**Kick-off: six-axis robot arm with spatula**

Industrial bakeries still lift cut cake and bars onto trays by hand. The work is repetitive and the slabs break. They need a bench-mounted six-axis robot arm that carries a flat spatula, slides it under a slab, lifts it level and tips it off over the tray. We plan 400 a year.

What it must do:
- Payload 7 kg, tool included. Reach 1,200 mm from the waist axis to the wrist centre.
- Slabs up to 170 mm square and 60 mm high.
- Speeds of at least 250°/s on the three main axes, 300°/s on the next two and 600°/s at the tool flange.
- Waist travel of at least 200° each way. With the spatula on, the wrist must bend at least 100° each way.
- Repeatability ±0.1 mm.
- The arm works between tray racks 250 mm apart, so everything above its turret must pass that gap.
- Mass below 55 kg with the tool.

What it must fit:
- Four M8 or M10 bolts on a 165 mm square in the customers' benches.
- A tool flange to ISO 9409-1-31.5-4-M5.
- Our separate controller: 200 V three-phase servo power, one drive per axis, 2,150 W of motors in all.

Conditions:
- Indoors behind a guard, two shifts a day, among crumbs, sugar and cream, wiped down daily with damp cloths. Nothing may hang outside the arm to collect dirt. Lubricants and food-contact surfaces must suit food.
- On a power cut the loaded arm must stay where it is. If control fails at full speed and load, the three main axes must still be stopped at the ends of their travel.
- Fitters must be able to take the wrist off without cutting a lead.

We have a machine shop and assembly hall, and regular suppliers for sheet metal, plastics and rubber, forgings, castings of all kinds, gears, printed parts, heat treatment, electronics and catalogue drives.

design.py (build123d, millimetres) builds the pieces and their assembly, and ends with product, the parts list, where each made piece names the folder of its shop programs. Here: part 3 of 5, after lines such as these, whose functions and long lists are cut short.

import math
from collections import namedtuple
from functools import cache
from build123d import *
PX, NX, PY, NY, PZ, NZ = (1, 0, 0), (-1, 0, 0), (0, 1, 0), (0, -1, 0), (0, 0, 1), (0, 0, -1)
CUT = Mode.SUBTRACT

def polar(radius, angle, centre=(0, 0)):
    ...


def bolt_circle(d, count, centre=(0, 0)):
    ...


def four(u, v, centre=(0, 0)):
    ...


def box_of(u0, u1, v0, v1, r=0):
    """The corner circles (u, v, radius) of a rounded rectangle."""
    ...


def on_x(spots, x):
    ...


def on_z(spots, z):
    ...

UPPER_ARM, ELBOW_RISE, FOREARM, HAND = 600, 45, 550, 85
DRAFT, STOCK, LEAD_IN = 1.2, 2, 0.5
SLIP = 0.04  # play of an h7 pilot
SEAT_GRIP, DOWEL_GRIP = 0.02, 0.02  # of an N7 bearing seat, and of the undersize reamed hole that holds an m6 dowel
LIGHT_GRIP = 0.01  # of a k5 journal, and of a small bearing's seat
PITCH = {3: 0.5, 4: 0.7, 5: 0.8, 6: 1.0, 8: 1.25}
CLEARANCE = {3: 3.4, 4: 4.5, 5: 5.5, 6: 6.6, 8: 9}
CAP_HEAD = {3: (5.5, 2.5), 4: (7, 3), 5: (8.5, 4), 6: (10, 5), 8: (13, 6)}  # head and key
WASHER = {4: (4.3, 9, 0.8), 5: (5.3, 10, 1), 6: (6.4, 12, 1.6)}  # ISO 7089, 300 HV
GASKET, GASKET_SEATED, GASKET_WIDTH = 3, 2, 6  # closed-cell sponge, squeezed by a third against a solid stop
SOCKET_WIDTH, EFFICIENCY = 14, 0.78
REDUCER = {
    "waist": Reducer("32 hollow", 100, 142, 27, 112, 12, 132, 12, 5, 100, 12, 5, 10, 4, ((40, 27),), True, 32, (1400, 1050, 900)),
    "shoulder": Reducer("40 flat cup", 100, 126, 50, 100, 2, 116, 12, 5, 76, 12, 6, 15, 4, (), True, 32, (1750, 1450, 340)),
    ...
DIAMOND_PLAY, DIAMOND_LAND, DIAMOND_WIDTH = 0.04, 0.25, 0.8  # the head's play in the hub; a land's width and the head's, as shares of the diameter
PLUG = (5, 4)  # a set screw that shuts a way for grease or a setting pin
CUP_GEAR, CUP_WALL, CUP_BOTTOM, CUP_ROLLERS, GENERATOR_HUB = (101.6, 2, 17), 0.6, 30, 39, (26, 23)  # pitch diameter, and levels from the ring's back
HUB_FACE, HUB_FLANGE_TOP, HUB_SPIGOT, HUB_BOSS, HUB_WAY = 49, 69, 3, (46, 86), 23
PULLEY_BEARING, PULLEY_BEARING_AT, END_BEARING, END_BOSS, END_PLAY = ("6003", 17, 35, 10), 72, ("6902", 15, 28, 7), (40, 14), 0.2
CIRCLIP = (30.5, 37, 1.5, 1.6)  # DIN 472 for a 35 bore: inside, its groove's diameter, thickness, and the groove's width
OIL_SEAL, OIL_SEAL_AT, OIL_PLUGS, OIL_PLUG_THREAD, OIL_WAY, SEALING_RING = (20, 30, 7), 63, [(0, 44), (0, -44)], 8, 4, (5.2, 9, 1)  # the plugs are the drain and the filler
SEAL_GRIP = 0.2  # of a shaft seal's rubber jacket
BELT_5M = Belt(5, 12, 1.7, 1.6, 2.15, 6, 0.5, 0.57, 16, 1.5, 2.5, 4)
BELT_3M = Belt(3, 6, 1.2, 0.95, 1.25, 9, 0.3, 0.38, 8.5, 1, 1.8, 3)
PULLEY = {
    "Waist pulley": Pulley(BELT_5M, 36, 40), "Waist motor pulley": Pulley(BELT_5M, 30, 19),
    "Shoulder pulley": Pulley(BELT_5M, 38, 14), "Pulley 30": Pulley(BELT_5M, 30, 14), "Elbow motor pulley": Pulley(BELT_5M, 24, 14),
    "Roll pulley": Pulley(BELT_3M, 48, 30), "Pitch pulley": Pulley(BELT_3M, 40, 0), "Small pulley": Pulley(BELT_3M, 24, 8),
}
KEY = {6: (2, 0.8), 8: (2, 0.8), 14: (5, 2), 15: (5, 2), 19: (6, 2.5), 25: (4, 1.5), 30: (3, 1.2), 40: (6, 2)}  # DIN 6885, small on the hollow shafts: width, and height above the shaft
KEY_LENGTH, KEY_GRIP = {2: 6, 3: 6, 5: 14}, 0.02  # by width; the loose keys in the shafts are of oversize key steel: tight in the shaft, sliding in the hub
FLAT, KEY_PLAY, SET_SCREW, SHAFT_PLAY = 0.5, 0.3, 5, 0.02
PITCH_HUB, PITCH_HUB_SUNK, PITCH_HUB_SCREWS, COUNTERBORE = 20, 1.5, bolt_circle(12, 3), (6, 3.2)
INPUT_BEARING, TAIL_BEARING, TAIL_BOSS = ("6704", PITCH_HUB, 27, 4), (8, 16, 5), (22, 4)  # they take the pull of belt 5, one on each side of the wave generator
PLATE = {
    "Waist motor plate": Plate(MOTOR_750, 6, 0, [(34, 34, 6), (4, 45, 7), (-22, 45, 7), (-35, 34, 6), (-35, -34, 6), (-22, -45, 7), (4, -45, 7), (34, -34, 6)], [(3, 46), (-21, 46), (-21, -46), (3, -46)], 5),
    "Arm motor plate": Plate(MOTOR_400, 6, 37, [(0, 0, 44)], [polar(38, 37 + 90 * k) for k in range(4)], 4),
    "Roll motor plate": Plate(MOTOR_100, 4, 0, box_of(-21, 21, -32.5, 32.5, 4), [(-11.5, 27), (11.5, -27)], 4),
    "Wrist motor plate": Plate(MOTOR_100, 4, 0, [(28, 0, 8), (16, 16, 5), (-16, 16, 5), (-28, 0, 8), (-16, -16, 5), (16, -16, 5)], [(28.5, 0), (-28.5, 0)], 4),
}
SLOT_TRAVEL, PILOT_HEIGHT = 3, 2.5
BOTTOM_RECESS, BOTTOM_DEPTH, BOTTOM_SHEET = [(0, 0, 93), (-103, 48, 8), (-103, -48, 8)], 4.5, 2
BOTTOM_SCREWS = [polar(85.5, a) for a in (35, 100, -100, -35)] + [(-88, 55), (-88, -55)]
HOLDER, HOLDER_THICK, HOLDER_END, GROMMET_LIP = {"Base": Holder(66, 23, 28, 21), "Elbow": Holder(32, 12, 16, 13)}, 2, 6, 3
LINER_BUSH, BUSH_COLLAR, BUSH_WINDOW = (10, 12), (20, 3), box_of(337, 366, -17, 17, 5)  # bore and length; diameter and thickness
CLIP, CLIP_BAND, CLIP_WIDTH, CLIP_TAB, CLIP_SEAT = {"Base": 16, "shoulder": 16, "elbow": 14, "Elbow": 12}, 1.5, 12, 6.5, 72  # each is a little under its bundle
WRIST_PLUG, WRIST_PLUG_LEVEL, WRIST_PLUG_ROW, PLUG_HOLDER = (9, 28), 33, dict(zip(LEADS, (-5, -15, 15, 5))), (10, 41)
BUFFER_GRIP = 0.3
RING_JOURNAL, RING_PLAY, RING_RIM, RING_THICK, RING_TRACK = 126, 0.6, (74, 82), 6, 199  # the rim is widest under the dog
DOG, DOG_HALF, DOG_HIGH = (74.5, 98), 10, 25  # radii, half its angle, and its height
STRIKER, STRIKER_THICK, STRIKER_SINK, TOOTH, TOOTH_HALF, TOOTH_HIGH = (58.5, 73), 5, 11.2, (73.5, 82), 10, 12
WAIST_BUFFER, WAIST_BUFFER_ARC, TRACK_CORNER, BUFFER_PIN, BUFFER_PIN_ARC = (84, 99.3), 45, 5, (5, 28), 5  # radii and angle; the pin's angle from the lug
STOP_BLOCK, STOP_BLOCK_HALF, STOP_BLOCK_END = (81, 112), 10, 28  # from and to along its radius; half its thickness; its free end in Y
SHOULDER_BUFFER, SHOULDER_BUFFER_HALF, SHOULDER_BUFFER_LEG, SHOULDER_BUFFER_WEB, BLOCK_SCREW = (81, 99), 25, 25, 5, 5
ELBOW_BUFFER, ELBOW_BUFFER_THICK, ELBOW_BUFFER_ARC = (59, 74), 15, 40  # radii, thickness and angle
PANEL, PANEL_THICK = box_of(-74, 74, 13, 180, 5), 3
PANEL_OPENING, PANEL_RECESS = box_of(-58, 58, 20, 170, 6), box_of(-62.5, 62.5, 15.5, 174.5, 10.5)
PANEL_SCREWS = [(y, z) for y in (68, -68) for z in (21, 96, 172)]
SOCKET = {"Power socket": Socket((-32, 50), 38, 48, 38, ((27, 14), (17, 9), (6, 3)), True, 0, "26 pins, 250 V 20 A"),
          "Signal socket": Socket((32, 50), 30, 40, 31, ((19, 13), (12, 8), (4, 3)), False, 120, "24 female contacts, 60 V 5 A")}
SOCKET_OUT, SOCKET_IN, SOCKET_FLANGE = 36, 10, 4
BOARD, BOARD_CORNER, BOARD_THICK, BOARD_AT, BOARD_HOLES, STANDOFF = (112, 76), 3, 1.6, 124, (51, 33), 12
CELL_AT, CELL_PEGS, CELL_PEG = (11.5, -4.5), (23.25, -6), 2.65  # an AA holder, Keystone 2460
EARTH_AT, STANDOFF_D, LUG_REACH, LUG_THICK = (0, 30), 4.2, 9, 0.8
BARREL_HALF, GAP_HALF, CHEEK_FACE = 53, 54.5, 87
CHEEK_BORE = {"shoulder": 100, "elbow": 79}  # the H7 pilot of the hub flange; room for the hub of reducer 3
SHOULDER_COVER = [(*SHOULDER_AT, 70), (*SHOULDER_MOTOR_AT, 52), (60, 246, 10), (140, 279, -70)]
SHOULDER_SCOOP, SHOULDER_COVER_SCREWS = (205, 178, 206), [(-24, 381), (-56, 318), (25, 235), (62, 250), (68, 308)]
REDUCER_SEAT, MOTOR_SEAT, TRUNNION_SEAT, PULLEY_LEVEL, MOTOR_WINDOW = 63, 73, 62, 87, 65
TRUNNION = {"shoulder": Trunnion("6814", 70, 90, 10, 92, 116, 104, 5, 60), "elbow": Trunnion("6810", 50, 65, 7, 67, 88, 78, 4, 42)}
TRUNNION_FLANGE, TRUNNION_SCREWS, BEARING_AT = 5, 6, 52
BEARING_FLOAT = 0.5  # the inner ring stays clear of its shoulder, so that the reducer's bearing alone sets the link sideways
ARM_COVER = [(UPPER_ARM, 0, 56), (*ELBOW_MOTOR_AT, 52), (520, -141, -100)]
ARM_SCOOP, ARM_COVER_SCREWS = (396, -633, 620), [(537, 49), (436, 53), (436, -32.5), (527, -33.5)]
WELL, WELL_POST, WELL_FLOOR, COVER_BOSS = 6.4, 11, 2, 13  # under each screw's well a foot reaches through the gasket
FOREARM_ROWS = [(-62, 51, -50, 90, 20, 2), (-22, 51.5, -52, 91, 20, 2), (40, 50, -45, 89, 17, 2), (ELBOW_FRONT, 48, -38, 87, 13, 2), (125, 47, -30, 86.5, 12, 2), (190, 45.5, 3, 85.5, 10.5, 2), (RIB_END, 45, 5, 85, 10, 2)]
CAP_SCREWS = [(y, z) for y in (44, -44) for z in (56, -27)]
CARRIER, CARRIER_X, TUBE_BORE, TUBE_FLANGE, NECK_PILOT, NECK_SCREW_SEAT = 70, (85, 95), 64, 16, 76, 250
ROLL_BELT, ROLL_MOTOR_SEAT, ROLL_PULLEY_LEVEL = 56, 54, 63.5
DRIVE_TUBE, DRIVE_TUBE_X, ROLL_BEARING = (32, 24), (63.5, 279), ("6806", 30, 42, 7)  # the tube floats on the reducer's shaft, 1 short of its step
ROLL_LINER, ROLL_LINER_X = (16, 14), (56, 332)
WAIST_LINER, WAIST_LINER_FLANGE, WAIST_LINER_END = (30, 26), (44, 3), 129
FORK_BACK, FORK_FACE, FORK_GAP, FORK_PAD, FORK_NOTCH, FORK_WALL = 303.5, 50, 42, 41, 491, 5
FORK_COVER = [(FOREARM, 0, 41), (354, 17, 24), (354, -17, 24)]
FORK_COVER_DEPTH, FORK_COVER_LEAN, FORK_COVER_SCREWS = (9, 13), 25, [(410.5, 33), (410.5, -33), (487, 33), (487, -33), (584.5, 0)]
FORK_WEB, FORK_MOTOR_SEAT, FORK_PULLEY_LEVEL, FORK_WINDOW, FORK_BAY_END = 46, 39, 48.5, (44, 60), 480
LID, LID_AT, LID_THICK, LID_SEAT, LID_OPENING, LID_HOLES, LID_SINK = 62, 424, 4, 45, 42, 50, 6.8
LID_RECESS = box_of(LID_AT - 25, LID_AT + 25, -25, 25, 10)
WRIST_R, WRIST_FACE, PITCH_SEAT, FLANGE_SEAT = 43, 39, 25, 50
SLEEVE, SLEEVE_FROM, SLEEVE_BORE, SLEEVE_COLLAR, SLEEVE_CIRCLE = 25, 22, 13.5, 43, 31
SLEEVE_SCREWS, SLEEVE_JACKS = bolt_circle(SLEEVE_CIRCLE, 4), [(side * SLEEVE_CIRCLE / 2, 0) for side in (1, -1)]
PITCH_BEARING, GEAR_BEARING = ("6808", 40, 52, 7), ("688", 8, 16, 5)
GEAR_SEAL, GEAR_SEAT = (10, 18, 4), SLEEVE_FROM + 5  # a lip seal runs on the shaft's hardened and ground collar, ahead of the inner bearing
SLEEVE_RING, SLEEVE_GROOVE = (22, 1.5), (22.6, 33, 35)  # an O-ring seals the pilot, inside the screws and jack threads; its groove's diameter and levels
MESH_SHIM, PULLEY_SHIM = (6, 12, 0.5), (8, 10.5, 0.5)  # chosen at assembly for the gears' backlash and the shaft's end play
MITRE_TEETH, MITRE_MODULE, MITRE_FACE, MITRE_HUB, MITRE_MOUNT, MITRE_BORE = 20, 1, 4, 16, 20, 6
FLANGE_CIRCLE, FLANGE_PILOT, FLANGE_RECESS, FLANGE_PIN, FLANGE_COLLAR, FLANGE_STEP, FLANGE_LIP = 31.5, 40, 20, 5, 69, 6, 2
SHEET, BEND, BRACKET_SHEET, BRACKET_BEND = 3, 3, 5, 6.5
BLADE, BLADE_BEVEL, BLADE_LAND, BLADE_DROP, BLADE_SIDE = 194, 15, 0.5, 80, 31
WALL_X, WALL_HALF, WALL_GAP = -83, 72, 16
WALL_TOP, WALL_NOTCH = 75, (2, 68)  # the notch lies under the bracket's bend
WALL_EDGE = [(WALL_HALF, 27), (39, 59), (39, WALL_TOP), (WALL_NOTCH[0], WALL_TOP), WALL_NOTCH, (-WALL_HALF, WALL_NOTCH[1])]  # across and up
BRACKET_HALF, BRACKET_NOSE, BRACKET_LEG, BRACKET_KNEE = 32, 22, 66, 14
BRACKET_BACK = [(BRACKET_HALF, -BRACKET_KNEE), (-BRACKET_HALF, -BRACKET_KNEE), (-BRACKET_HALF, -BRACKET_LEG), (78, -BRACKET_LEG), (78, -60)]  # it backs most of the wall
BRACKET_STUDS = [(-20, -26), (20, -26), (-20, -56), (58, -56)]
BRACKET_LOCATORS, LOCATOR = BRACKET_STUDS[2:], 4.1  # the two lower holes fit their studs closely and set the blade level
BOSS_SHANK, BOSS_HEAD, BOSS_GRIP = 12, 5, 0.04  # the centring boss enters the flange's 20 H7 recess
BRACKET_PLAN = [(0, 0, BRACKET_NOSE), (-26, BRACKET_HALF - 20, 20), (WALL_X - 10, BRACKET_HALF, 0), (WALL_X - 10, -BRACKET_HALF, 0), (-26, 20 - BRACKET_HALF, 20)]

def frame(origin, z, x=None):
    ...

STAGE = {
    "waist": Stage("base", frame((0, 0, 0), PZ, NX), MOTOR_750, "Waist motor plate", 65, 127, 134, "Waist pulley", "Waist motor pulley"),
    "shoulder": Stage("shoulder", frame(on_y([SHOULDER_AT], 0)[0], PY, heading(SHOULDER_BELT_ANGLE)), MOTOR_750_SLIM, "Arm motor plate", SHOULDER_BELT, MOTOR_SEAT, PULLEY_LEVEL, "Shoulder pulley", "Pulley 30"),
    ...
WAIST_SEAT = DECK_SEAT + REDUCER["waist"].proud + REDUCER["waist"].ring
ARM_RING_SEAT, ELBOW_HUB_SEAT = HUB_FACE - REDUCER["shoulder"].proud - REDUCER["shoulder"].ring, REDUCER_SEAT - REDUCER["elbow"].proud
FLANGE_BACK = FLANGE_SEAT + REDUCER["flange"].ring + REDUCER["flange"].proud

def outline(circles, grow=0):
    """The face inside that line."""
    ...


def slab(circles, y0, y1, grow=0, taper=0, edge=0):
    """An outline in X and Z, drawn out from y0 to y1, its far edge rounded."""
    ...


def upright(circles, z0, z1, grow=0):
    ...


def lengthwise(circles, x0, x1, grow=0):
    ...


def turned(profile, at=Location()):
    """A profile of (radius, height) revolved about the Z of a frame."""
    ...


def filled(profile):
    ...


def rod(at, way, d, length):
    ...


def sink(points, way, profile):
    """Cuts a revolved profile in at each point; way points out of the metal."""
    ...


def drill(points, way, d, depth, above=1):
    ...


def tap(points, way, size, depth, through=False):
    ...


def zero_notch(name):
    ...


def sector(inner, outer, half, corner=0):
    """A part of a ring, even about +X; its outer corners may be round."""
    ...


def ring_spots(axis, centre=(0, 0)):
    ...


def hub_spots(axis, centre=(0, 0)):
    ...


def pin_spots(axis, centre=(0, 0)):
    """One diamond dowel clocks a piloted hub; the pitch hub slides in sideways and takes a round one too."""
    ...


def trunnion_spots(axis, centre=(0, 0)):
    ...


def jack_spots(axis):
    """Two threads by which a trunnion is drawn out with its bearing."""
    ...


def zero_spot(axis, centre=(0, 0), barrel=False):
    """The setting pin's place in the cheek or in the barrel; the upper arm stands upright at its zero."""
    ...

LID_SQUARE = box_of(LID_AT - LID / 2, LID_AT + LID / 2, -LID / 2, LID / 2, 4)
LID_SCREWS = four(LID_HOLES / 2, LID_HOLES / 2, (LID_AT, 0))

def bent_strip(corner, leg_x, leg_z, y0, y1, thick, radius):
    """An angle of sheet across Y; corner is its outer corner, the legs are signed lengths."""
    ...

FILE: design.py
def wall_outline():
    """The raised wall across Y, from the blade's underside."""
    return [(WALL_HALF, -1), *WALL_EDGE, (-WALL_HALF, -1)]


def blade_outline():
    return box_of(WALL_GAP, WALL_GAP + BLADE, -BLADE / 2, BLADE / 2, 2)


def stud_holes():
    return on_x([(y - BLADE_SIDE, z + BLADE_DROP) for y, z in BRACKET_STUDS], 0)


def make_spatula():
    """Origin: under the middle of the wall's back face."""
    front = WALL_GAP + BLADE
    with BuildPart() as spatula:
        add(bent_strip((0, 0), WALL_GAP + 1, WALL_TOP + 1, -WALL_HALF - 1, WALL_HALF + 1, SHEET, BEND))
        add(lengthwise([(y, z, 0) for y, z in wall_outline()], -1, front), mode=Mode.INTERSECT)
        add(upright(blade_outline(), 0, SHEET))
        land, run = BLADE_LAND, SHEET / math.tan(math.radians(BLADE_BEVEL))
        add(slab([(front + 1, land - SHEET / run, 0), (front + 1, SHEET + land, 0), (front - run, SHEET + land, 0)], -BLADE, BLADE), mode=CUT)
        drill(stud_holes(), NX, 4, SHEET + 1)
    return spatula.part


def make_tool_bracket():
    back = WALL_X - BRACKET_SHEET
    with BuildPart() as bracket:
        add(bent_strip((back, 0), BRACKET_NOSE + 1 - back, -BRACKET_KNEE, -BRACKET_HALF - 1, BRACKET_HALF + 1, BRACKET_SHEET, BRACKET_BEND))
        add(upright(BRACKET_PLAN, -BRACKET_LEG, 1), mode=Mode.INTERSECT)
        add(lengthwise([(y, z, 0) for y, z in BRACKET_BACK], back, WALL_X))
        drill(on_z(bolt_circle(FLANGE_CIRCLE, 4), 0), PZ, CLEARANCE[5], BRACKET_SHEET + 1)
        drill([(FLANGE_CIRCLE / 2, 0, 0)], PZ, FLANGE_PIN - DOWEL_GRIP, BRACKET_SHEET + 1)
        drill([(0, 0, 0)], PZ, BOSS_SHANK, BRACKET_SHEET + 1)
        drill(on_x(BRACKET_STUDS[:2], WALL_X), PX, CLEARANCE[4], BRACKET_SHEET + 1)
        drill(on_x(BRACKET_LOCATORS, WALL_X), PX, LOCATOR, BRACKET_SHEET + 1)
    return bracket.part


def make_flat(circles, thick, holes=(), windows=()):
    """A flat piece on Z = 0; holes are (spots, diameter)."""
    with BuildPart() as flat:
        with BuildSketch():
            add(outline(circles))
            for window in windows:
                add(outline(window), mode=CUT)
            for spots, d in holes:
                with Locations(*spots):
                    Circle(d / 2, mode=CUT)
        extrude(amount=thick)
    return flat.part


def grown(circles, grow):
    return [(u, v, r + grow) for u, v, r in circles]


def make_bottom_cover():
    return make_flat(grown(BOTTOM_RECESS, -0.5), BOTTOM_SHEET, [(BOTTOM_SCREWS, CLEARANCE[4])])


def socket_screws():
    return [spot for socket in SOCKET.values() for spot in four(socket.holes / 2, socket.holes / 2, socket.at)]


def panel_holes():
    return [(PANEL_SCREWS, CLEARANCE[4]), (socket_screws(), CLEARANCE[3]), *(([socket.at], socket.d + 0.5) for socket in SOCKET.values())]


def make_panel():
    return make_flat(PANEL, PANEL_THICK, [*panel_holes(), ([EARTH_AT], 4), (four(*BOARD_HOLES, (0, BOARD_AT)), STANDOFF_D)])


def make_harness_plate(name):
    span, _, hole, rim = HOLDER[name]
    return make_flat([(0, 0, rim), (span, 0, HOLDER_END), (0, 0, rim), (-span, 0, HOLDER_END)], HOLDER_THICK, [([(0, 0)], hole), ([(span, 0), (-span, 0)], CLEARANCE[4])])


def make_board():
    holes = [(four(*BOARD_HOLES), 3.2), (four(*CELL_PEGS, CELL_AT)[::2], CELL_PEG)]
    return make_flat(box_of(-BOARD[0] / 2, BOARD[0] / 2, -BOARD[1] / 2, BOARD[1] / 2, BOARD_CORNER), BOARD_THICK, holes)


def motor_spots(motor):
    return bolt_circle(motor.circle, 4)[::2 if motor.frame == 40 else 1]


def plate_taps(name):
    plate = PLATE[name]
    return [tuple((Rot(0, 0, plate.clock) * Pos(*spot)).position)[:2] for spot in motor_spots(plate.motor)]


def plate_slots(name):
    plate = PLATE[name]
    return [[(x + side * SLOT_TRAVEL / 2, y, CLEARANCE[plate.screw] / 2) for side in (1, -1)] for x, y in plate.slots]


def make_motor_plate(name):
    plate = PLATE[name]
    return make_flat(plate.outline, plate.thick, [([(0, 0)], plate.motor.pilot), (plate_taps(name), plate.motor.screw)], plate_slots(name))


def stop_ring_outline():
    with BuildSketch() as sketch:
        add(outline([(0, 0, RING_RIM[0]), (RING_RIM[1] - RING_RIM[0], 0, RING_RIM[0])]))
        add(sector(*DOG, DOG_HALF))
        Circle((RING_JOURNAL + RING_PLAY) / 2, mode=CUT)
    return sketch.face()


def make_stop_ring():
    with BuildPart() as ring:
        extrude(stop_ring_outline(), RING_THICK, dir=PZ)
        extrude(sector(*DOG, DOG_HALF), DOG_HIGH, dir=PZ)
    return ring.part


def striker_outline():
    with BuildSketch() as sketch:
        Circle(STRIKER[1])
        add(sector(STRIKER[1] - 1, TOOTH[1], TOOTH_HALF))
        Circle(STRIKER[0], mode=CUT)
    return sketch.face()


def make_striker():
    """A ring under all twelve screws of reducer 1; its tooth stands up beside the reducer."""
    r, hole = STRIKER_SINK / 2, CLEARANCE[5] / 2
    with BuildPart() as striker:
        extrude(striker_outline(), TOOTH_HIGH, dir=PZ)
        drill([(0, 0, STRIKER_THICK)], PZ, 2 * TOOTH[0], 0, above=TOOTH_HIGH)
        sink(on_z(ring_spots("waist"), 0), NZ, [(r, 0), (hole, hole - r), (hole, -STRIKER_THICK)])
    return striker.part


def make_waist_buffer():
    """Its middle lies on +X, and the end that meets the lug toward -Y."""
    with BuildPart() as buffer:
        with BuildSketch():
            add(sector(*WAIST_BUFFER, WAIST_BUFFER_ARC / 2, TRACK_CORNER))
            with Locations(polar(sum(WAIST_BUFFER) / 2, BUFFER_PIN_ARC - WAIST_BUFFER_ARC / 2)):
                Circle((BUFFER_PIN[0] - BUFFER_GRIP) / 2, mode=CUT)
        extrude(amount=DOG_HIGH)
    return buffer.part


def make_elbow_buffer():
    """Its middle lies on +X."""
    with BuildPart() as buffer:
        extrude(sector(*ELBOW_BUFFER, ELBOW_BUFFER_ARC / 2), ELBOW_BUFFER_THICK, dir=PZ)
    return buffer.part


def make_shoulder_buffer():
    """The block's end lies on Y = 0, between the legs."""
    half, thick = SHOULDER_BUFFER_HALF, SHOULDER_BUFFER[1] - SHOULDER_BUFFER[0]
    with BuildPart() as buffer:
        with BuildSketch():
            add(outline(box_of(-half, half, -SHOULDER_BUFFER_WEB, SHOULDER_BUFFER_LEG, 1)))
            add(outline(box_of(-STOP_BLOCK_HALF, STOP_BLOCK_HALF, 0, SHOULDER_BUFFER_LEG + 1)), mode=CUT)
        extrude(amount=thick)
        drill([(0, 0, thick / 2)], PY, CLEARANCE[BLOCK_SCREW], SHOULDER_BUFFER_WEB)
    return buffer.part


def make_lid():
    with BuildPart() as lid:
        add(upright(LID_SQUARE, 0, LID_THICK))
        sink(on_z(LID_SCREWS, LID_THICK), PZ, [(LID_SINK / 2, 0), (CLEARANCE[3] / 2, (CLEARANCE[3] - LID_SINK) / 2), (CLEARANCE[3] / 2, -LID_THICK)])
    return lid.part


def cap_seat():
    _, half, z0, z1, r, crown = FOREARM_ROWS[0]
    return box_of(-half, half, z0 + crown / 2, z1 - crown / 2, r)


GASKETS = {
    "Shoulder gasket": (SHOULDER_COVER, SHOULDER_COVER_SCREWS, GASKET_WIDTH), "Arm gasket": (ARM_COVER, ARM_COVER_SCREWS, GASKET_WIDTH),
    "Fork gasket": (FORK_COVER, FORK_COVER_SCREWS, GASKET_WIDTH), "Cap gasket": (cap_seat(), CAP_SCREWS, 5),
    "Lid gasket": (grown(LID_RECESS, -0.3), [], 3.5), "Panel gasket": (grown(PANEL_RECESS, -0.3), [], 4),
}


def make_gasket(name):
    circles, screws, width = GASKETS[name]
    with BuildPart() as gasket:
        with BuildSketch():
            add(outline(circles))
            add(outline(circles, -width), mode=CUT)
            for spot in screws:
                with Locations(spot):
                    Circle(COVER_BOSS / 2 - 0.1)
                    Circle(WELL / 2 + 0.1, mode=CUT)
        extrude(amount=GASKET)
    return gasket.part


# ======== Turned pieces: profiles of (radius, height) ========

def lathe_part(profile):
    with BuildPart() as part:
        add(turned(profile))
    return part.part


def trunnion_profile(axis):
    t, c, top = TRUNNION[axis], LEAD_IN, TRUNNION_SEAT + TRUNNION_FLANGE
    journal, pilot, end = (t.journal - SHAFT_PLAY) / 2, (t.pilot - SLIP) / 2, BEARING_AT - t.width
    outside = [(journal - c, end), (journal, end + c), (journal, BEARING_AT + BEARING_FLOAT), (journal + 2, BEARING_AT + BEARING_FLOAT), (journal + 2, GAP_HALF), (pilot - c, GAP_HALF), (pilot, GAP_HALF + c),
               (pilot, TRUNNION_SEAT), (t.flange / 2, TRUNNION_SEAT), (t.flange / 2, top - c), (t.flange / 2 - c, top)]
    return outside + [(t.bore / 2 + 3, top), (t.bore / 2, top - 3), (t.bore / 2, end + 2), (t.bore / 2 + 2, end)]


def make_trunnion(axis):
    with BuildPart() as trunnion:
        add(turned(trunnion_profile(axis)))
        drill(on_z(trunnion_spots(axis), TRUNNION_SEAT + TRUNNION_FLANGE), PZ, CLEARANCE[TRUNNION[axis].screw], TRUNNION_FLANGE + 0.1)
        tap(on_z(jack_spots(axis), TRUNNION_SEAT + TRUNNION_FLANGE), PZ, TRUNNION[axis].screw, TRUNNION_FLANGE + 0.1, through=True)
        tap(on_z(zero_spot(axis), TRUNNION_SEAT + TRUNNION_FLANGE), PZ, PLUG[0], TRUNNION_FLANGE + 0.1, through=True)
    return trunnion.part


def waist_liner_profile():
    (outer, inner), (flange, thick) = WAIST_LINER, WAIST_LINER_FLANGE
    top = WAIST_SEAT + thick
    return [(outer / 2 - LEAD_IN, WAIST_LINER_END), (outer / 2, WAIST_LINER_END + LEAD_IN), (outer / 2, WAIST_SEAT), (flange / 2 - 0.05, WAIST_SEAT), (flange / 2 - 0.05, top),
            (inner / 2 + 1.5, top), (inner / 2, top - 1.5), (inner / 2, WAIST_LINER_END + LEAD_IN), (inner / 2 + LEAD_IN, WAIST_LINER_END)]


def make_waist_liner():
    return lathe_part(waist_liner_profile())


def make_roll_liner():
    (outer, inner), (x0, x1) = ROLL_LINER, ROLL_LINER_X
    return lathe_part([(outer / 2, x0), (outer / 2, x1), (inner / 2, x1), (inner / 2, x0)])


DRIVE_GRIP = REDUCER["roll"].shaft[-1]


def drive_tube_profile():
    (outer, inner), (x0, x1), journal, c = DRIVE_TUBE, DRIVE_TUBE_X, (ROLL_BEARING[1] - SHAFT_PLAY) / 2, LEAD_IN
    grip, depth = DRIVE_GRIP
    return [(journal - c, x0), (journal, x0 + c), (journal, CARRIER_X[1]), (outer / 2, CARRIER_X[1]), (outer / 2, x1),
            (grip / 2 + c, x1), (grip / 2, x1 - c), (grip / 2, x1 - depth - 1), (inner / 2, x1 - depth - 1), (inner / 2, x0)]


def flat_on(d, z0, z1):
    """Mills the flat that a set screw bears on."""
    add(upright(box_of(d / 2 - FLAT, d / 2 + 1, -d / 2, d / 2), z0, z1), mode=CUT)


def key_outline(wide):
    return [(side * (KEY_LENGTH[round(wide)] - wide) / 2, 0, wide / 2) for side in (1, -1)]


def key_frame(d, level):
    """The floor of a key's pocket on -X of a shaft, with X along the shaft."""
    wide, high = KEY[d]
    return frame((wide - high - d / 2, 0, level), NX, PZ)


def key_pocket(d, level):
    wide = KEY[d][0]
    add(upright(key_outline(wide), 0, wide).moved(key_frame(d, level)), mode=CUT)


TUBE_KEY, TUBE_SLOT = (ROLL_BEARING[1], ROLL_PULLEY_LEVEL + BELT_3M.face / 2), DRIVE_TUBE_X[1] - DRIVE_GRIP[1] + 1


def make_drive_tube():
    (x0, x1), r = DRIVE_TUBE_X, KEY[DRIVE_GRIP[0]][0] / 2
    with BuildPart() as tube:
        add(turned(drive_tube_profile()))
        flat_on(ROLL_BEARING[1], x0 - 1, x0 + BELT_3M.face)
        key_pocket(*TUBE_KEY)
        add(lengthwise([(0, TUBE_SLOT, r), (0, x1 + r, r)], -DRIVE_TUBE[0], 0), mode=CUT)  # the reducer's key slides in this slot
    return tube.part


def carrier_profile():
    (x0, x1), (_, _, outer, width), r, c = CARRIER_X, ROLL_BEARING, (CARRIER - SLIP) / 2, LEAD_IN
    seat = (outer - SEAT_GRIP) / 2
    return [(r - c, x0), (r, x0 + c), (r, x1 - c), (r - c, x1), (seat + c, x1), (seat, x1 - c), (seat, x1 - width), (outer / 2 - 2, x1 - width), (outer / 2 - 2, x0)]


def make_bearing_carrier():
    return lathe_part(carrier_profile())


CIRCLIP_AT = PULLEY_BEARING_AT + PULLEY_BEARING[3]


def hub_flange_profile():
    """The outside from the spigot to the boss, then the bore back again."""
    unit, c, (boss, top), low = REDUCER["shoulder"], LEAD_IN, HUB_BOSS, HUB_FACE - HUB_SPIGOT
    spigot, body, rim, seat, seal = (unit.bore - SHAFT_PLAY) / 2, (CHEEK_BORE["shoulder"] - 2 * SLIP) / 2, unit.d / 2 - 0.2, (PULLEY_BEARING[2] - SEAT_GRIP) / 2, OIL_SEAL[1] / 2
    outside = [(spigot - c, low), (spigot, low + c), (spigot, HUB_FACE), (body - c, HUB_FACE), (body, HUB_FACE + c), (body, REDUCER_SEAT), (rim - c, REDUCER_SEAT), (rim, REDUCER_SEAT + c),
               (rim, HUB_FLANGE_TOP - c), (rim - c, HUB_FLANGE_TOP), (boss / 2, HUB_FLANGE_TOP), (boss / 2, top - c), (boss / 2 - c, top)]
    return outside + [(seat + c, top), (seat, top - c), (seat, PULLEY_BEARING_AT), (seal + c, PULLEY_BEARING_AT), (seal, PULLEY_BEARING_AT - c), (seal, OIL_SEAL_AT), (HUB_WAY / 2, OIL_SEAL_AT), (HUB_WAY / 2, low)]


def make_hub_flange():
    unit, thick = REDUCER["shoulder"], HUB_FLANGE_TOP - HUB_FACE
    with BuildPart() as flange:
        add(turned(hub_flange_profile()))
        drill([(0, 0, CIRCLIP_AT)], PZ, CIRCLIP[1], 0, above=CIRCLIP[3])
        drill(on_z(ring_spots("shoulder"), HUB_FLANGE_TOP), PZ, CLEARANCE[unit.ring_screw], HUB_FLANGE_TOP - REDUCER_SEAT)
        drill(on_z(hub_spots("shoulder"), HUB_FLANGE_TOP), PZ, CLEARANCE[unit.hub_screw], thick)
        drill([(unit.hub_circle / 2, 0, HUB_FLANGE_TOP)], PZ, unit.pin - DOWEL_GRIP, thick)
        drill(on_z(OIL_PLUGS, HUB_FLANGE_TOP), PZ, PLUG[0] - PITCH[PLUG[0]], thick)
        tap(on_z(OIL_PLUGS, HUB_FLANGE_TOP), PZ, PLUG[0], OIL_PLUG_THREAD, through=True)
    return flange.part


INPUT_SHAFT_ENDS, GENERATOR_END = (ARM_RING_SEAT - END_BEARING[3], PULLEY_LEVEL + BELT_5M.face), ARM_RING_SEAT + GENERATOR_HUB[1]
INPUT_SHAFT_KEYS = [(END_BEARING[1], GENERATOR_END - 10), (PULLEY["Shoulder pulley"].bore, PULLEY_LEVEL + BELT_5M.face / 2)]


def input_shaft_profile():
    """The wave generator lies between the shaft's shoulder and the end bearing; the oil seal runs on the thickest part."""
    (z0, z1), c, body = INPUT_SHAFT_ENDS, LEAD_IN, OIL_SEAL[0] / 2
    tail, journal, nose = (END_BEARING[1] - SHAFT_PLAY) / 2, (PULLEY_BEARING[1] + LIGHT_GRIP) / 2, (PULLEY["Shoulder pulley"].bore - SHAFT_PLAY) / 2
    return filled([(tail - c, z0), (tail, z0 + c), (tail, GENERATOR_END), (body, GENERATOR_END), (body, PULLEY_BEARING_AT - 1.5), (body - c, PULLEY_BEARING_AT), (journal, PULLEY_BEARING_AT),
                   (journal, PULLEY_LEVEL - c), (journal - c, PULLEY_LEVEL), (nose, PULLEY_LEVEL), (nose, z1 - c), (nose - c, z1)])


def make_input_shaft():
    with BuildPart() as shaft:
        add(turned(input_shaft_profile()))
        flat_on(PULLEY["Shoulder pulley"].bore, PULLEY_LEVEL + 1, INPUT_SHAFT_ENDS[1] + 1)
        for key in INPUT_SHAFT_KEYS:
            key_pocket(*key)
    return shaft.part


SLEEVE_END = FORK_PAD + PITCH_BEARING[3]
GEAR_SPACER = (GEAR_BEARING[1], 10.5, SLEEVE_END - GEAR_SEAT - 2 * GEAR_BEARING[3])


def sleeve_profile():
    """The pilot slides into the wrist; the collar is screwed to it and carries the fork's bearing."""
    (_, _, outer, width), (_, seal, deep), c = GEAR_BEARING, GEAR_SEAL, LEAD_IN
    seat, slip, r, pilot = outer - LIGHT_GRIP, outer + SHAFT_PLAY, (PITCH_BEARING[1] + LIGHT_GRIP) / 2, (SLEEVE - SHAFT_PLAY) / 2
    return [(pilot - c, SLEEVE_FROM), (pilot, SLEEVE_FROM + c), (pilot, WRIST_FACE), (SLEEVE_COLLAR / 2, WRIST_FACE), (SLEEVE_COLLAR / 2, FORK_PAD), (r, FORK_PAD), (r, SLEEVE_END - c), (r - c, SLEEVE_END),
            (seat / 2 + 0.3, SLEEVE_END), (seat / 2, SLEEVE_END - 0.3), (seat / 2, SLEEVE_END - width), (SLEEVE_BORE / 2, SLEEVE_END - width),
            (SLEEVE_BORE / 2, GEAR_SEAT + width), (slip / 2, GEAR_SEAT + width), (slip / 2, SLEEVE_FROM + deep + 0.3), (slip / 2 + 0.3, SLEEVE_FROM + deep),
            (seal / 2, SLEEVE_FROM + deep), (seal / 2, SLEEVE_FROM + c), (seal / 2 + c, SLEEVE_FROM)]


def make_wrist_sleeve():
    with BuildPart() as sleeve:
        add(turned(sleeve_profile()))
        floor, z0, z1 = SLEEVE_GROOVE
        add(turned([(floor / 2, z0), (SLEEVE, z0), (SLEEVE, z1), (floor / 2, z1)]), mode=CUT)
        drill(on_z(SLEEVE_SCREWS, SLEEVE_END), PZ, *COUNTERBORE)
        drill(on_z(SLEEVE_SCREWS, SLEEVE_END), PZ, CLEARANCE[3], SLEEVE_END - WRIST_FACE + 0.1)
        tap(on_z(SLEEVE_JACKS, SLEEVE_END), PZ, 3, SLEEVE_END - WRIST_FACE + 0.1, through=True)
    return sleeve.part


GEAR_SHAFT_ENDS = (MITRE_MOUNT - 12, FORK_PULLEY_LEVEL + BELT_3M.face)
GEAR_SHAFT_KEYS = [(MITRE_BORE, MITRE_MOUNT - 5.5), (GEAR_BEARING[1], FORK_PULLEY_LEVEL + BELT_3M.face / 2)]


def gear_shaft_profile():
    (z0, z1), gear, journal, c = GEAR_SHAFT_ENDS, (MITRE_BORE - SHAFT_PLAY) / 2, (GEAR_BEARING[1] - SHAFT_PLAY / 2) / 2, LEAD_IN
    collar, track = MITRE_MOUNT + MESH_SHIM[2], GEAR_SEAL[0] / 2
    return filled([(gear - c, z0), (gear, z0 + c), (gear, collar), (track, collar), (track, GEAR_SEAT - 1), (track - 0.3, GEAR_SEAT), (journal, GEAR_SEAT), (journal, z1 - c), (journal - c, z1)])


def make_gear_shaft():
    z0, z1 = GEAR_SHAFT_ENDS
    with BuildPart() as shaft:
        add(turned(gear_shaft_profile()))
        flat_on(MITRE_BORE, z0 - 1, MITRE_MOUNT - 1)
        flat_on(GEAR_BEARING[1], FORK_PULLEY_LEVEL + 1, z1 + 1)
        for key in GEAR_SHAFT_KEYS:
            key_pocket(*key)
    return shaft.part


def flange_profile():
    hub, collar, pilot, c, low = REDUCER["flange"].hub / 2, FLANGE_COLLAR / 2, (FLANGE_PILOT - SHAFT_PLAY) / 2, LEAD_IN, FLANGE_BACK - FLANGE_LIP
    return [(collar - c, low), (collar, low + c), (collar, HAND - FLANGE_STEP - c), (collar - c, HAND - FLANGE_STEP), (pilot, HAND - FLANGE_STEP), (pilot, HAND - c), (pilot - c, HAND),
            (FLANGE_RECESS / 2 + c, HAND), (FLANGE_RECESS / 2, HAND - c), (FLANGE_RECESS / 2, FLANGE_BACK), (hub, FLANGE_BACK), (hub, low + c), (hub + c, low)]


def make_tool_flange():
    unit = REDUCER["flange"]
    with BuildPart() as flange:
        add(turned(flange_profile()))
        screws = on_z(hub_spots("flange"), HAND - FLANGE_STEP)
        drill(screws, PZ, *COUNTERBORE)
        drill(screws, PZ, CLEARANCE[3], FLANGE_STEP + 1)
        drill([(unit.hub_circle / 2, 0, HAND - FLANGE_STEP)], PZ, unit.pin - DOWEL_GRIP, FLANGE_STEP + 1)
        tap(on_z(bolt_circle(FLANGE_CIRCLE, 4), HAND), PZ, 5, HAND + 1 - FLANGE_BACK, through=True)
        drill([(FLANGE_CIRCLE / 2, 0, HAND)], PZ, FLANGE_PIN, HAND + 1 - FLANGE_BACK)
        zero_notch("flange")
    return flange.part


def boss_profile():
    shank, head, c = (BOSS_SHANK + BOSS_GRIP) / 2, (FLANGE_RECESS - SHAFT_PLAY) / 2, LEAD_IN
    return filled([(shank - c, -BRACKET_SHEET), (shank, c - BRACKET_SHEET), (shank, 0), (head, 0), (head, BOSS_HEAD - c), (head - c, BOSS_HEAD)])


def make_centring_boss():
    return lathe_part(boss_profile())


def tip_radius(name):
    belt, teeth, _ = PULLEY[name]
    return round(teeth * belt.pitch / (2 * math.pi) - belt.line, 2)


def screw_level(belt):
    return (belt.face + belt.flange) / 2


PITCH_HUB_LENGTH = FORK_PULLEY_LEVEL - FORK_PAD + PITCH_HUB_SUNK


def pulley_profile(name, under=0):
    """The turned blank, or what lies so far under its tips."""
    (belt, _, d), tip, c = PULLEY[name], tip_radius(name), 0.3
    rim = [(tip + belt.rim, 0), (tip + belt.rim, belt.flange), (tip - under, belt.flange), (tip - under, belt.face)]
    if not d:
        hub = (PITCH_HUB - SHAFT_PLAY) / 2
        return filled([(hub - c, -PITCH_HUB_LENGTH), (hub, c - PITCH_HUB_LENGTH), (hub, 0), *rim])
    return rim + [(d / 2 + c, belt.face), (d / 2, belt.face - c), (d / 2, c), (d / 2 + c, 0)]


def groove(name, angle=0):
    """The corner circles of one groove: a rounded tip, the hollow bottom, and the next tip."""
    belt, tip = PULLEY[name].belt, tip_radius(name)
    bottom, reach, flank = tip - belt.depth + belt.bottom, tip - belt.tip, math.radians(belt.flank)
    half = belt.flank + math.degrees(math.asin((belt.bottom + belt.tip - bottom * math.sin(flank)) / reach))
    return [(*polar(reach, angle - half), belt.tip), (*polar(bottom, angle), -belt.bottom), (*polar(reach, angle + half), belt.tip)]


def keyway(d, z0, z1):
    wide, high = KEY[d]
    add(upright(box_of(-d / 2 - high - KEY_PLAY, 0, -(wide + KEY_GRIP) / 2, (wide + KEY_GRIP) / 2), z0, z1), mode=CUT)

def make_pulley(name):
    """A timing pulley with one flange; its mate is turned over, so the belt is guided on both sides."""
    (belt, teeth, d), tip = PULLEY[name], tip_radius(name)
    with BuildPart() as pulley:
        add(turned(pulley_profile(name, belt.depth + 0.5)))
        with BuildSketch(Plane.XY.offset(belt.flange)):
            add(outline([circle for k in range(teeth) for circle in groove(name, k * 360 / teeth)]))
            Circle(tip - belt.depth - 1, mode=CUT)
        extrude(amount=belt.face - belt.flange)
        if d:
            tap([(tip, 0, screw_level(belt))], PX, belt.screw, tip - d / 2 + 1, through=True)
            keyway(d, -1, belt.face + 1)
        else:
            drill(on_z(PITCH_HUB_SCREWS, belt.face), PZ, *COUNTERBORE)
            drill(on_z(PITCH_HUB_SCREWS, belt.face), PZ, CLEARANCE[3], belt.face + PITCH_HUB_LENGTH + 1)
    return pulley.part



def sizes_of(standard):
    kind, size = standard.split(" M")
    return (kind, *map(int, size.split("x")))


def make_screw(standard):
    kind, d, length = sizes_of(standard)
    r, tip = d / 2, [(0, -length), (0.38 * d, -length), (d / 2, 0.12 * d - length)]
    head, cap_key = CAP_HEAD[d]
    top, key = {
        "ISO4762": ([(r, 0), (head / 2, 0), (head / 2, 0.9 * d), (0.45 * head, d)], cap_key),
        "ISO7380": ([(r, 0), (0.95 * d, 0), (0.95 * d, 0.08 * d), (0.86 * d, 0.22 * d), (0.39 * d, 0.55 * d)], 0.63 * d),
        "ISO10642": ([(r, -0.62 * d), (1.12 * d, 0)], 0.65 * d),
        "ISO4026": ([(r, 0)], r),
    }[kind]
    with BuildPart() as screw:
        add(turned(tip + top + [(0, top[-1][1])]))
        with BuildSketch(Plane.XY.offset(top[-1][1])):
            RegularPolygon(key / 2, 6, major_radius=False)
        extrude(amount=-0.4 * d, mode=CUT)
    return screw.part


def make_nut(top, size=4):
    """A dome nut, or a nut with a nylon insert."""
    flats, high, whole = {4: (7, 3.2, 5), 5: (8, 4.7, 6.2)}[size]
    with BuildPart() as nut:
        with BuildSketch():
            RegularPolygon(flats / 2, 6, major_radius=False)
        extrude(amount=high)
        add(rod((0, 0, 0), PZ, flats - 0.4, 4.7 if top == "dome" else whole))
        if top == "dome":
            add(Solid.make_sphere(3.3, Plane.XY.offset(4.7), angle1=0))
        drill([(0, 0, 0)], NZ, size, 4.8 if top == "dome" else whole + 1)
    return nut.part


def make_stud():
    return lathe_part(filled([(2, 0), (2, 11.5), (1.55, 12)]))


def make_standoff():
    return lathe_part([(0, 0), (STANDOFF_D / 2, 0), (STANDOFF_D / 2, STANDOFF), (1.5, STANDOFF), (1.5, STANDOFF - 6.5), (0, STANDOFF - 6.5)])


def make_ring_terminal():
    return make_flat([(0, 0, 4), (LUG_REACH, 0, 2)], LUG_THICK, [([(0, 0)], WASHER[4][0])])


def make_grommet(name):
    """It stands in a plate whose underside is Z = 0."""
    _, bundle, hole, _ = HOLDER[name]
    r, lip, low, high = hole / 2, hole / 2 + GROMMET_LIP, -GROMMET_LIP, HOLDER_THICK + GROMMET_LIP
    return lathe_part([(bundle / 2 + 1, low), (r, low), (lip, -1), (lip, 0), (r, 0), (r, HOLDER_THICK), (lip, HOLDER_THICK), (lip, HOLDER_THICK + 1), (r, high),
                       (bundle / 2 + 1, high), (bundle / 2, high - 2), (bundle / 2, low + 2)])


def clip_centre(size):
    """Of its eye: from the screw, and above the tab's seat."""
    return size / 2 + CLIP_TAB, size / 2 + CLIP_BAND


def make_cable_clip(size):
    """Its tab lies on Z = 0 round the screw; the leads run along Y."""
    (reach, r), half = clip_centre(size), CLIP_WIDTH / 2
    with BuildPart() as clip:
        add(make_flat([(0, 0, half), (reach - 2, -half, 0), (reach - 2, half, 0)], CLIP_BAND, [([(0, 0)], WASHER[4][0])]))
        add(rod((reach, -half, r), PY, 2 * r, CLIP_WIDTH))
        add(rod((reach, -half, r), PY, size, CLIP_WIDTH), mode=CUT)
    return clip.part


def make_wrist_plug():
    """A plug in its socket, along Z."""
    r, half = WRIST_PLUG[0] / 2, WRIST_PLUG[1] / 2
    return lathe_part(filled([(r - 1.5, -half), (r, 4 - half), (r, half - 4), (r - 1.5, half)]))


def make_plug_holder():
    (long, wide), low = PLUG_HOLDER, WRIST_PLUG_LEVEL - 2.5
    with BuildPart() as holder:
        add(upright(box_of(LID_AT - long / 2, LID_AT + long / 2, -wide / 2, wide / 2), low, LID_SEAT))
        drill([(LID_AT + long / 2, y, WRIST_PLUG_LEVEL) for y in WRIST_PLUG_ROW.values()], PX, WRIST_PLUG[0], long + 1)
    return holder.part


def make_dowel(d, length):
    return lathe_part(filled([(0.4 * d, 0), (d / 2, 0.1 * d), (d / 2, length - 0.1 * d), (0.4 * d, length)]))


def make_diamond_dowel(d, length, head):
    """The head stands on Z = 0, with its lands on X."""
    r, land, apex = (d - DIAMOND_PLAY) / 2, DIAMOND_LAND * d / 2, DIAMOND_WIDTH * d / 2
    tip = math.sqrt(r ** 2 - land ** 2) * apex / (apex - land)
    with BuildPart() as dowel:
        add(turned(filled([(0.35 * d, 0), (r, 0.15 * d), (r, head), (d / 2, head), (d / 2, length - 0.1 * d), (0.4 * d, length)])))
        with BuildSketch():
            Circle(d)
            Polygon((tip, 0), (0, apex), (-tip, 0), (0, -apex), mode=CUT)
        extrude(amount=head, mode=CUT)
    return dowel.part


def make_ring(inner, outer, width):
    return lathe_part([(inner / 2, 0), (outer / 2, 0), (outer / 2, width), (inner / 2, width)])


def make_shaft_seal(shaft, seat, width):
    """Its lip presses on the shaft."""
    inner, outer = shaft / 2 + 0.3, (seat + SEAL_GRIP) / 2
    return lathe_part([(inner, 0), (outer, 0), (outer, width), (inner, width), (inner, width / 2 + 1), (shaft / 2 - 0.3, width / 2), (inner, width / 2 - 1)])


def make_o_ring(inner, cord):
    with BuildPart() as ring:
        Torus((inner + cord) / 2, cord / 2)
    return ring.part


def make_circlip():
    inner, outer, thick, _ = CIRCLIP
    with BuildPart() as clip:
        extrude(sector(inner / 2, outer / 2, 160), thick, dir=PZ)
    return clip.part


def make_liner_bush():
    (inner, length), (collar, thick), r = LINER_BUSH, BUSH_COLLAR, (ROLL_LINER[1] + BUFFER_GRIP) / 2
    return lathe_part([(inner / 2, 0), (r - LEAD_IN, 0), (r, 1), (r, length), (collar / 2, length), (collar / 2, length + thick), (inner / 2 + 1, length + thick), (inner / 2, length + thick - 1)])


def make_bearing_ring(inner, outer, width, which):
    race, c = (inner + 0.32 * (outer - inner)) / 2, 0.3
    seat, way, back = (inner / 2, 1, race) if which == "inner" else (outer / 2, -1, race + 0.25)
    return lathe_part([(seat + way * c, 0), (back, 0), (back, width), (seat + way * c, width), (seat, width - c), (seat, c)])


def make_key(wide):
    """Square, with round ends; it lies along X on Z = 0."""
    return make_flat(key_outline(wide + KEY_GRIP), wide)


def shaft_end(d, z0, z1, flat=True):
    """The fitted key, and the flat for the set screw."""
    wide, high = KEY[d]
    add(upright(box_of(-d / 2 - high, 1 - d / 2, 0.01 - wide / 2, wide / 2 - 0.01), z0 + 1, z1 - 1))
    if flat:
        flat_on(d, z0, z1)


def motor_body(motor):
    half = motor.frame / 2
    flat = (motor.circle / 2 - CAP_HEAD[motor.screw][0] / 2 - 0.5) * math.sqrt(2) - half
    return [(x, y, 0) for x, y in ((half, flat), (flat, half), (-flat, half), (-half, flat), (-half, -flat), (-flat, -half), (flat, -half), (half, -flat))]


def socket_block(motor, side):
    back, (y0, y1) = motor.stator + motor.brake, sorted((side * (motor.cap / 2 + 0.1), side * motor.socket))
    return upright(box_of(-SOCKET_WIDTH / 2, SOCKET_WIDTH / 2, y0, y1, 1), -back - motor.encoder + 1, -back + (side > 0))


def make_motor(motor, part):
    """Flange face on Z = 0, shaft along +Z. The power plug stands on the brake, the signal plug on the encoder."""
    half, shaft, drum = motor.frame / 2, (motor.shaft - SHAFT_PLAY) / 2, motor.frame * 0.24
    tail, disc, z1, z2 = motor.shaft * 0.3, motor.frame * 0.33, -motor.stator, -motor.stator - motor.brake
    with BuildPart() as unit:
        if part == "stator":
            add(upright(box_of(-half, half, -half, half, 4 if half == 20 else 8), -motor.flange, 0))
            add(upright(motor_body(motor), z1, -motor.flange))
            add(rod((0, 0, 0), PZ, motor.pilot - SHAFT_PLAY, PILOT_HEIGHT))
            add(turned(filled([(shaft + 0.03, PILOT_HEIGHT), (shaft + 0.03, -10), (drum + 0.5, -10), (drum + 0.5, z1 + 8), (tail + 0.03, z1 + 8), (tail + 0.03, z1)])), mode=CUT)
            drill(on_z(motor_spots(motor), 0), PZ, CLEARANCE[motor.screw], motor.flange)
        elif part == "brake":
            add(upright(motor_body(motor), z2, z1))
            add(socket_block(motor, 1))
            add(turned(filled([(tail + 0.5, z1), (tail + 0.5, z1 - 5), (disc + 1, z1 - 5), (disc + 1, z1 - 8.3), (tail + 0.5, z1 - 8.3), (tail + 0.5, z2)])), mode=CUT)
        elif part == "encoder":
            r, end = motor.cap / 2, z2 - motor.encoder
            add(turned([(r, z2), (r, end + 2), (r - 2, end), (0, end), (0, end + 6), (r - 2, end + 6), (r - 2, z2)]))
            add(socket_block(motor, -1).translate((0, 1, 0)))
        else:
            add(turned(filled([(shaft - 0.3, motor.nose), (shaft, motor.nose - 0.3), (shaft, -10.05), (drum, -10.05), (drum, z1 + 8.05), (tail, z1 + 8.05), (tail, z1 - 5.15), (disc, z1 - 5.15), (disc, z1 - 8.15),
                               (tail, z1 - 8.15), (tail, z2 - 6), (motor.cap / 2 - 4, z2 - 6), (motor.cap / 2 - 4, z2 - 7.5)])))
            shaft_end(motor.shaft, motor.nose - (BELT_3M if half == 20 else BELT_5M).face - 1, motor.nose)
    return unit.part


def back_wall(unit):
    return 2 + unit.ring // 8


def make_reducer(axis, part):
    """Back of the ring on Z = 0, hub toward +Z, dowel hole on +X."""
    unit = REDUCER[axis]
    r, face, back, lip, play = unit.hub / 2, unit.ring + unit.proud, back_wall(unit), 2, 0.03
    race, roller, cup = (back + unit.ring - lip) / 2, min(3.5, unit.ring / 7), unit.hub_circle / 2 - unit.hub_screw - 1
    shaft, hollow, floor = unit.shaft[0][0] / 2, unit.bore / 2, face - 3 if unit.front else unit.ring + 2
    rim, seat = ((d - (SLIP if d > 100 else SHAFT_PLAY)) / 2 for d in (unit.d, unit.hub))
    with BuildPart() as piece:
        if part == "ring":
            inner = hollow if unit.front else shaft + play
            add(turned([(inner, 0), (unit.d / 2 - LEAD_IN, 0), (rim, LEAD_IN), (rim, unit.ring - LEAD_IN), (unit.d / 2 - LEAD_IN, unit.ring), (r + lip, unit.ring),
                        (r + lip, unit.ring - lip), (r + 0.3, unit.ring - lip), (r + 0.3, race + roller - 0.3), (r + roller, race), (r + 0.3, race - roller + 0.3), (r + 0.3, back), (inner, back)]))
            drill(on_z(ring_spots(axis), unit.ring), PZ, CLEARANCE[unit.ring_screw], unit.ring + 1)
            if axis == "pitch":
                add(rod((0, 0, 0), NZ, TAIL_BOSS[0], TAIL_BOSS[1]))
                drill([(0, 0, back)], PZ, *TAIL_BEARING[1:])
        elif part == "bearing":
            add(turned([(r + roller, race), (r, race + roller), (r - roller, race), (r, race - roller)]))
        elif part == "seal":
            add(turned([(r + 0.3, unit.ring - lip), (r + lip, unit.ring - lip), (r + lip, unit.ring - 0.5), (r + 0.3, unit.ring - 0.5), (seat - 0.3, unit.ring - 1.2)]))
        elif part == "hub":
            inner, groove = shaft + play if unit.front else 0, roller + play
            add(turned([(cup, back + 0.5), (seat, back + 0.5), (seat, race - groove), (r - groove, race), (seat, race + groove), (seat, face - LEAD_IN), (seat - LEAD_IN, face), (inner, face), (inner, floor), (cup, floor)]))
            sink(on_z(hub_spots(axis), face), PZ, [(unit.hub_screw / 2, 1), (unit.hub_screw / 2, -unit.thread)])
            drill([(side * unit.hub_circle / 2, 0, face) for side in (1, -1)[:len(pin_spots(axis))]], PZ, unit.pin, 6)
        else:
            way, z, steps = (1, face, [(shaft, floor - 0.1)]) if unit.front else (-1, 0, [(shaft, back + 0.1)])
            for d, length in unit.shaft:
                steps += [((d - SHAFT_PLAY) / 2, z), ((d - SHAFT_PLAY) / 2, z + way * length)][:2 if length else 1]
                z += way * length
            near, far = (floor - 0.1, back + 0.1) if unit.front else (back + 0.1, floor - 0.1)
            add(turned([((unit.shaft[0][0] - SHAFT_PLAY) / 2, near), *steps[1:], (hollow, z), (hollow, far), (cup - 0.2, far), (cup - 0.2, near)]))
            if length:
                shaft_end(d, *sorted((z, z - way * min(length - 0.1, 18))), flat=axis != "roll")
            else:
                add(rod((0, 0, back + 0.1), NZ, TAIL_BEARING[0] - SHAFT_PLAY, TAIL_BEARING[2]))
                drill([(0, 0, face)], PZ, PITCH_HUB, PITCH_HUB_SUNK)
                drill(on_z(PITCH_HUB_SCREWS, face), PZ, 3, 9)
    return piece.part


def make_shoulder_reducer(part):
    """It lies as the others do. The ring is open behind; the hub carries the cup, in whose mouth the wave generator turns."""
    unit, (gear, z0, z1), (boss, top), c = REDUCER["shoulder"], CUP_GEAR, GENERATOR_HUB, LEAD_IN
    r, face, rim, seat, race, roller, lip, play = unit.hub / 2, unit.ring + unit.proud, (unit.d - SLIP) / 2, (unit.hub - SHAFT_PLAY) / 2, CUP_ROLLERS, 3.5, 2, 0.03
    cup, room, bore, nose = gear / 2 - CUP_WALL, gear / 2 + 1.5, END_BEARING[1] / 2, END_BEARING[1] / 2 + 2
    with BuildPart() as piece:
        if part == "ring":
            add(turned([(room, 0), (rim - c, 0), (rim, c), (rim, unit.ring - c), (rim - c, unit.ring), (r + lip, unit.ring), (r + lip, unit.ring - lip), (r + 0.3, unit.ring - lip), (r + 0.3, race + roller - 0.3), (r + roller, race),
                        (r + 0.3, race - roller + 0.3), (r + 0.3, CUP_BOTTOM + 2), (room, CUP_BOTTOM + 2), (room, z1), (gear / 2 + play, z1), (gear / 2 + play, z0), (room, z0)]))
            drill(on_z(ring_spots("shoulder"), unit.ring), PZ, CLEARANCE[unit.ring_screw], unit.ring + 1)
        elif part == "bearing":
            add(turned([(r + roller, race), (r, race + roller), (r - roller, race), (r, race - roller)]))
        elif part == "seal":
            add(turned([(r + 0.3, unit.ring - lip), (r + lip, unit.ring - lip), (r + lip, unit.ring - c), (r + 0.3, unit.ring - c), (seat - 0.3, unit.ring - 1.2)]))
        elif part == "hub":
            groove = roller + play
            add(turned([(cup, z0), (gear / 2, z0), (gear / 2, CUP_BOTTOM + 1), (seat, CUP_BOTTOM + 1), (seat, race - groove), (r - groove, race), (seat, race + groove), (seat, face - c), (seat - c, face),
                        (unit.bore / 2 + c, face), (unit.bore / 2, face - c), (unit.bore / 2, CUP_BOTTOM), (cup, CUP_BOTTOM)]))
            drill(on_z(hub_spots("shoulder"), face), PZ, unit.hub_screw, unit.thread)
            drill([(unit.hub_circle / 2, 0, face)], PZ, unit.pin, 6)
            drill(on_z(OIL_PLUGS, face), PZ, OIL_WAY, face - CUP_BOTTOM + 1)
        else:
            add(turned([(bore, END_PLAY), (nose, END_PLAY), (nose, z0), (cup - play, z0), (cup - play, z1), (cup - 10, z1), (cup - 10, z0 + 4), (boss / 2, z0 + 4), (boss / 2, top), (bore + c, top), (bore, top - c)]))
            keyway(END_BEARING[1], z0, top + 1)
    return piece.part


def belt_wheels(axis):
    stage = STAGE[axis]
    return [(0, 0, tip_radius(stage.driven)), (stage.centres, 0, tip_radius(stage.driver))]


def make_belt(axis):
    """Drawn on the pulleys' tips, without its teeth."""
    belt = PULLEY[STAGE[axis].driven].belt
    return make_flat(grown(belt_wheels(axis), belt.thick), belt.width, windows=[grown(belt_wheels(axis), 0.01)])


MITRE_SCREW_AT = MITRE_MOUNT - 4


def make_mitre_gear():
    """Cone apex at the origin, a tooth and the set screw on +X."""
    r, s = MITRE_TEETH * MITRE_MODULE / 2, math.sqrt(0.5) * MITRE_MODULE
    toe = 1 - MITRE_FACE / (r * math.sqrt(2))
    flank = [(-1.5, 0.96), (-0.6, 0.9), (0, 0.73), (0.5, 0.55), (1, 0.32)]
    heel = [Vector(r + h * s, side * w * MITRE_MODULE, r - h * s) for side in (1, -1) for h, w in flank[::side]]
    tooth = Solid.make_loft([Wire.make_polygon([p * k for p in heel]) for k in (1, toe)], True)
    root = (r - 1.25 * s, r + 1.25 * s)
    with BuildPart() as gear:
        add(turned([(MITRE_BORE / 2, MITRE_MOUNT), (MITRE_HUB / 2, MITRE_MOUNT), (MITRE_HUB / 2, root[1] + 1.5), (root[0] + 0.2, root[1] + 0.3), (root[0] * 0.7, root[1] * 0.7), (MITRE_BORE / 2, root[1] * 0.7)]))
        add([tooth.rotate(Axis.Z, k * 360 / MITRE_TEETH) for k in range(MITRE_TEETH)])
        drill([(MITRE_HUB / 2, 0, MITRE_SCREW_AT)], PX, 3, MITRE_HUB / 2 - 1)
        keyway(MITRE_BORE, 0, MITRE_MOUNT + 1)
    return gear.part


def make_socket(name):
    """The panel's outer face is Z = 0."""
    socket, floor = SOCKET[name], SOCKET_OUT - 16
    half, r, contacts = socket.flange / 2, socket.d / 2, [spot for circle in socket.contacts for spot in bolt_circle(*circle)]
    with BuildPart() as part:
        add(upright(box_of(-half, half, -half, half, 4), -PANEL_THICK - SOCKET_FLANGE, -PANEL_THICK))
        add(turned(filled([(r, -PANEL_THICK - SOCKET_IN), (r, SOCKET_OUT - 1), (r - 1, SOCKET_OUT)])))
        drill([(0, 0, SOCKET_OUT)], PZ, socket.d - 4, SOCKET_OUT - floor)
        add(upright(box_of(r - 3.5, r - 1, -1.2, 1.2), floor, SOCKET_OUT - 2).rotate(Axis.Z, socket.key))
        if socket.male:
            add([rod(point, PZ, 2, 10) for point in on_z(contacts, floor)])
        else:
            add(rod((0, 0, floor), PZ, socket.d - 8, 12))
            drill(on_z(contacts, floor + 12), PZ, 1.2, 10)
        drill(on_z(four(socket.holes / 2, socket.holes / 2), -PANEL_THICK), PZ, 3, SOCKET_FLANGE + 1)
    return part.part
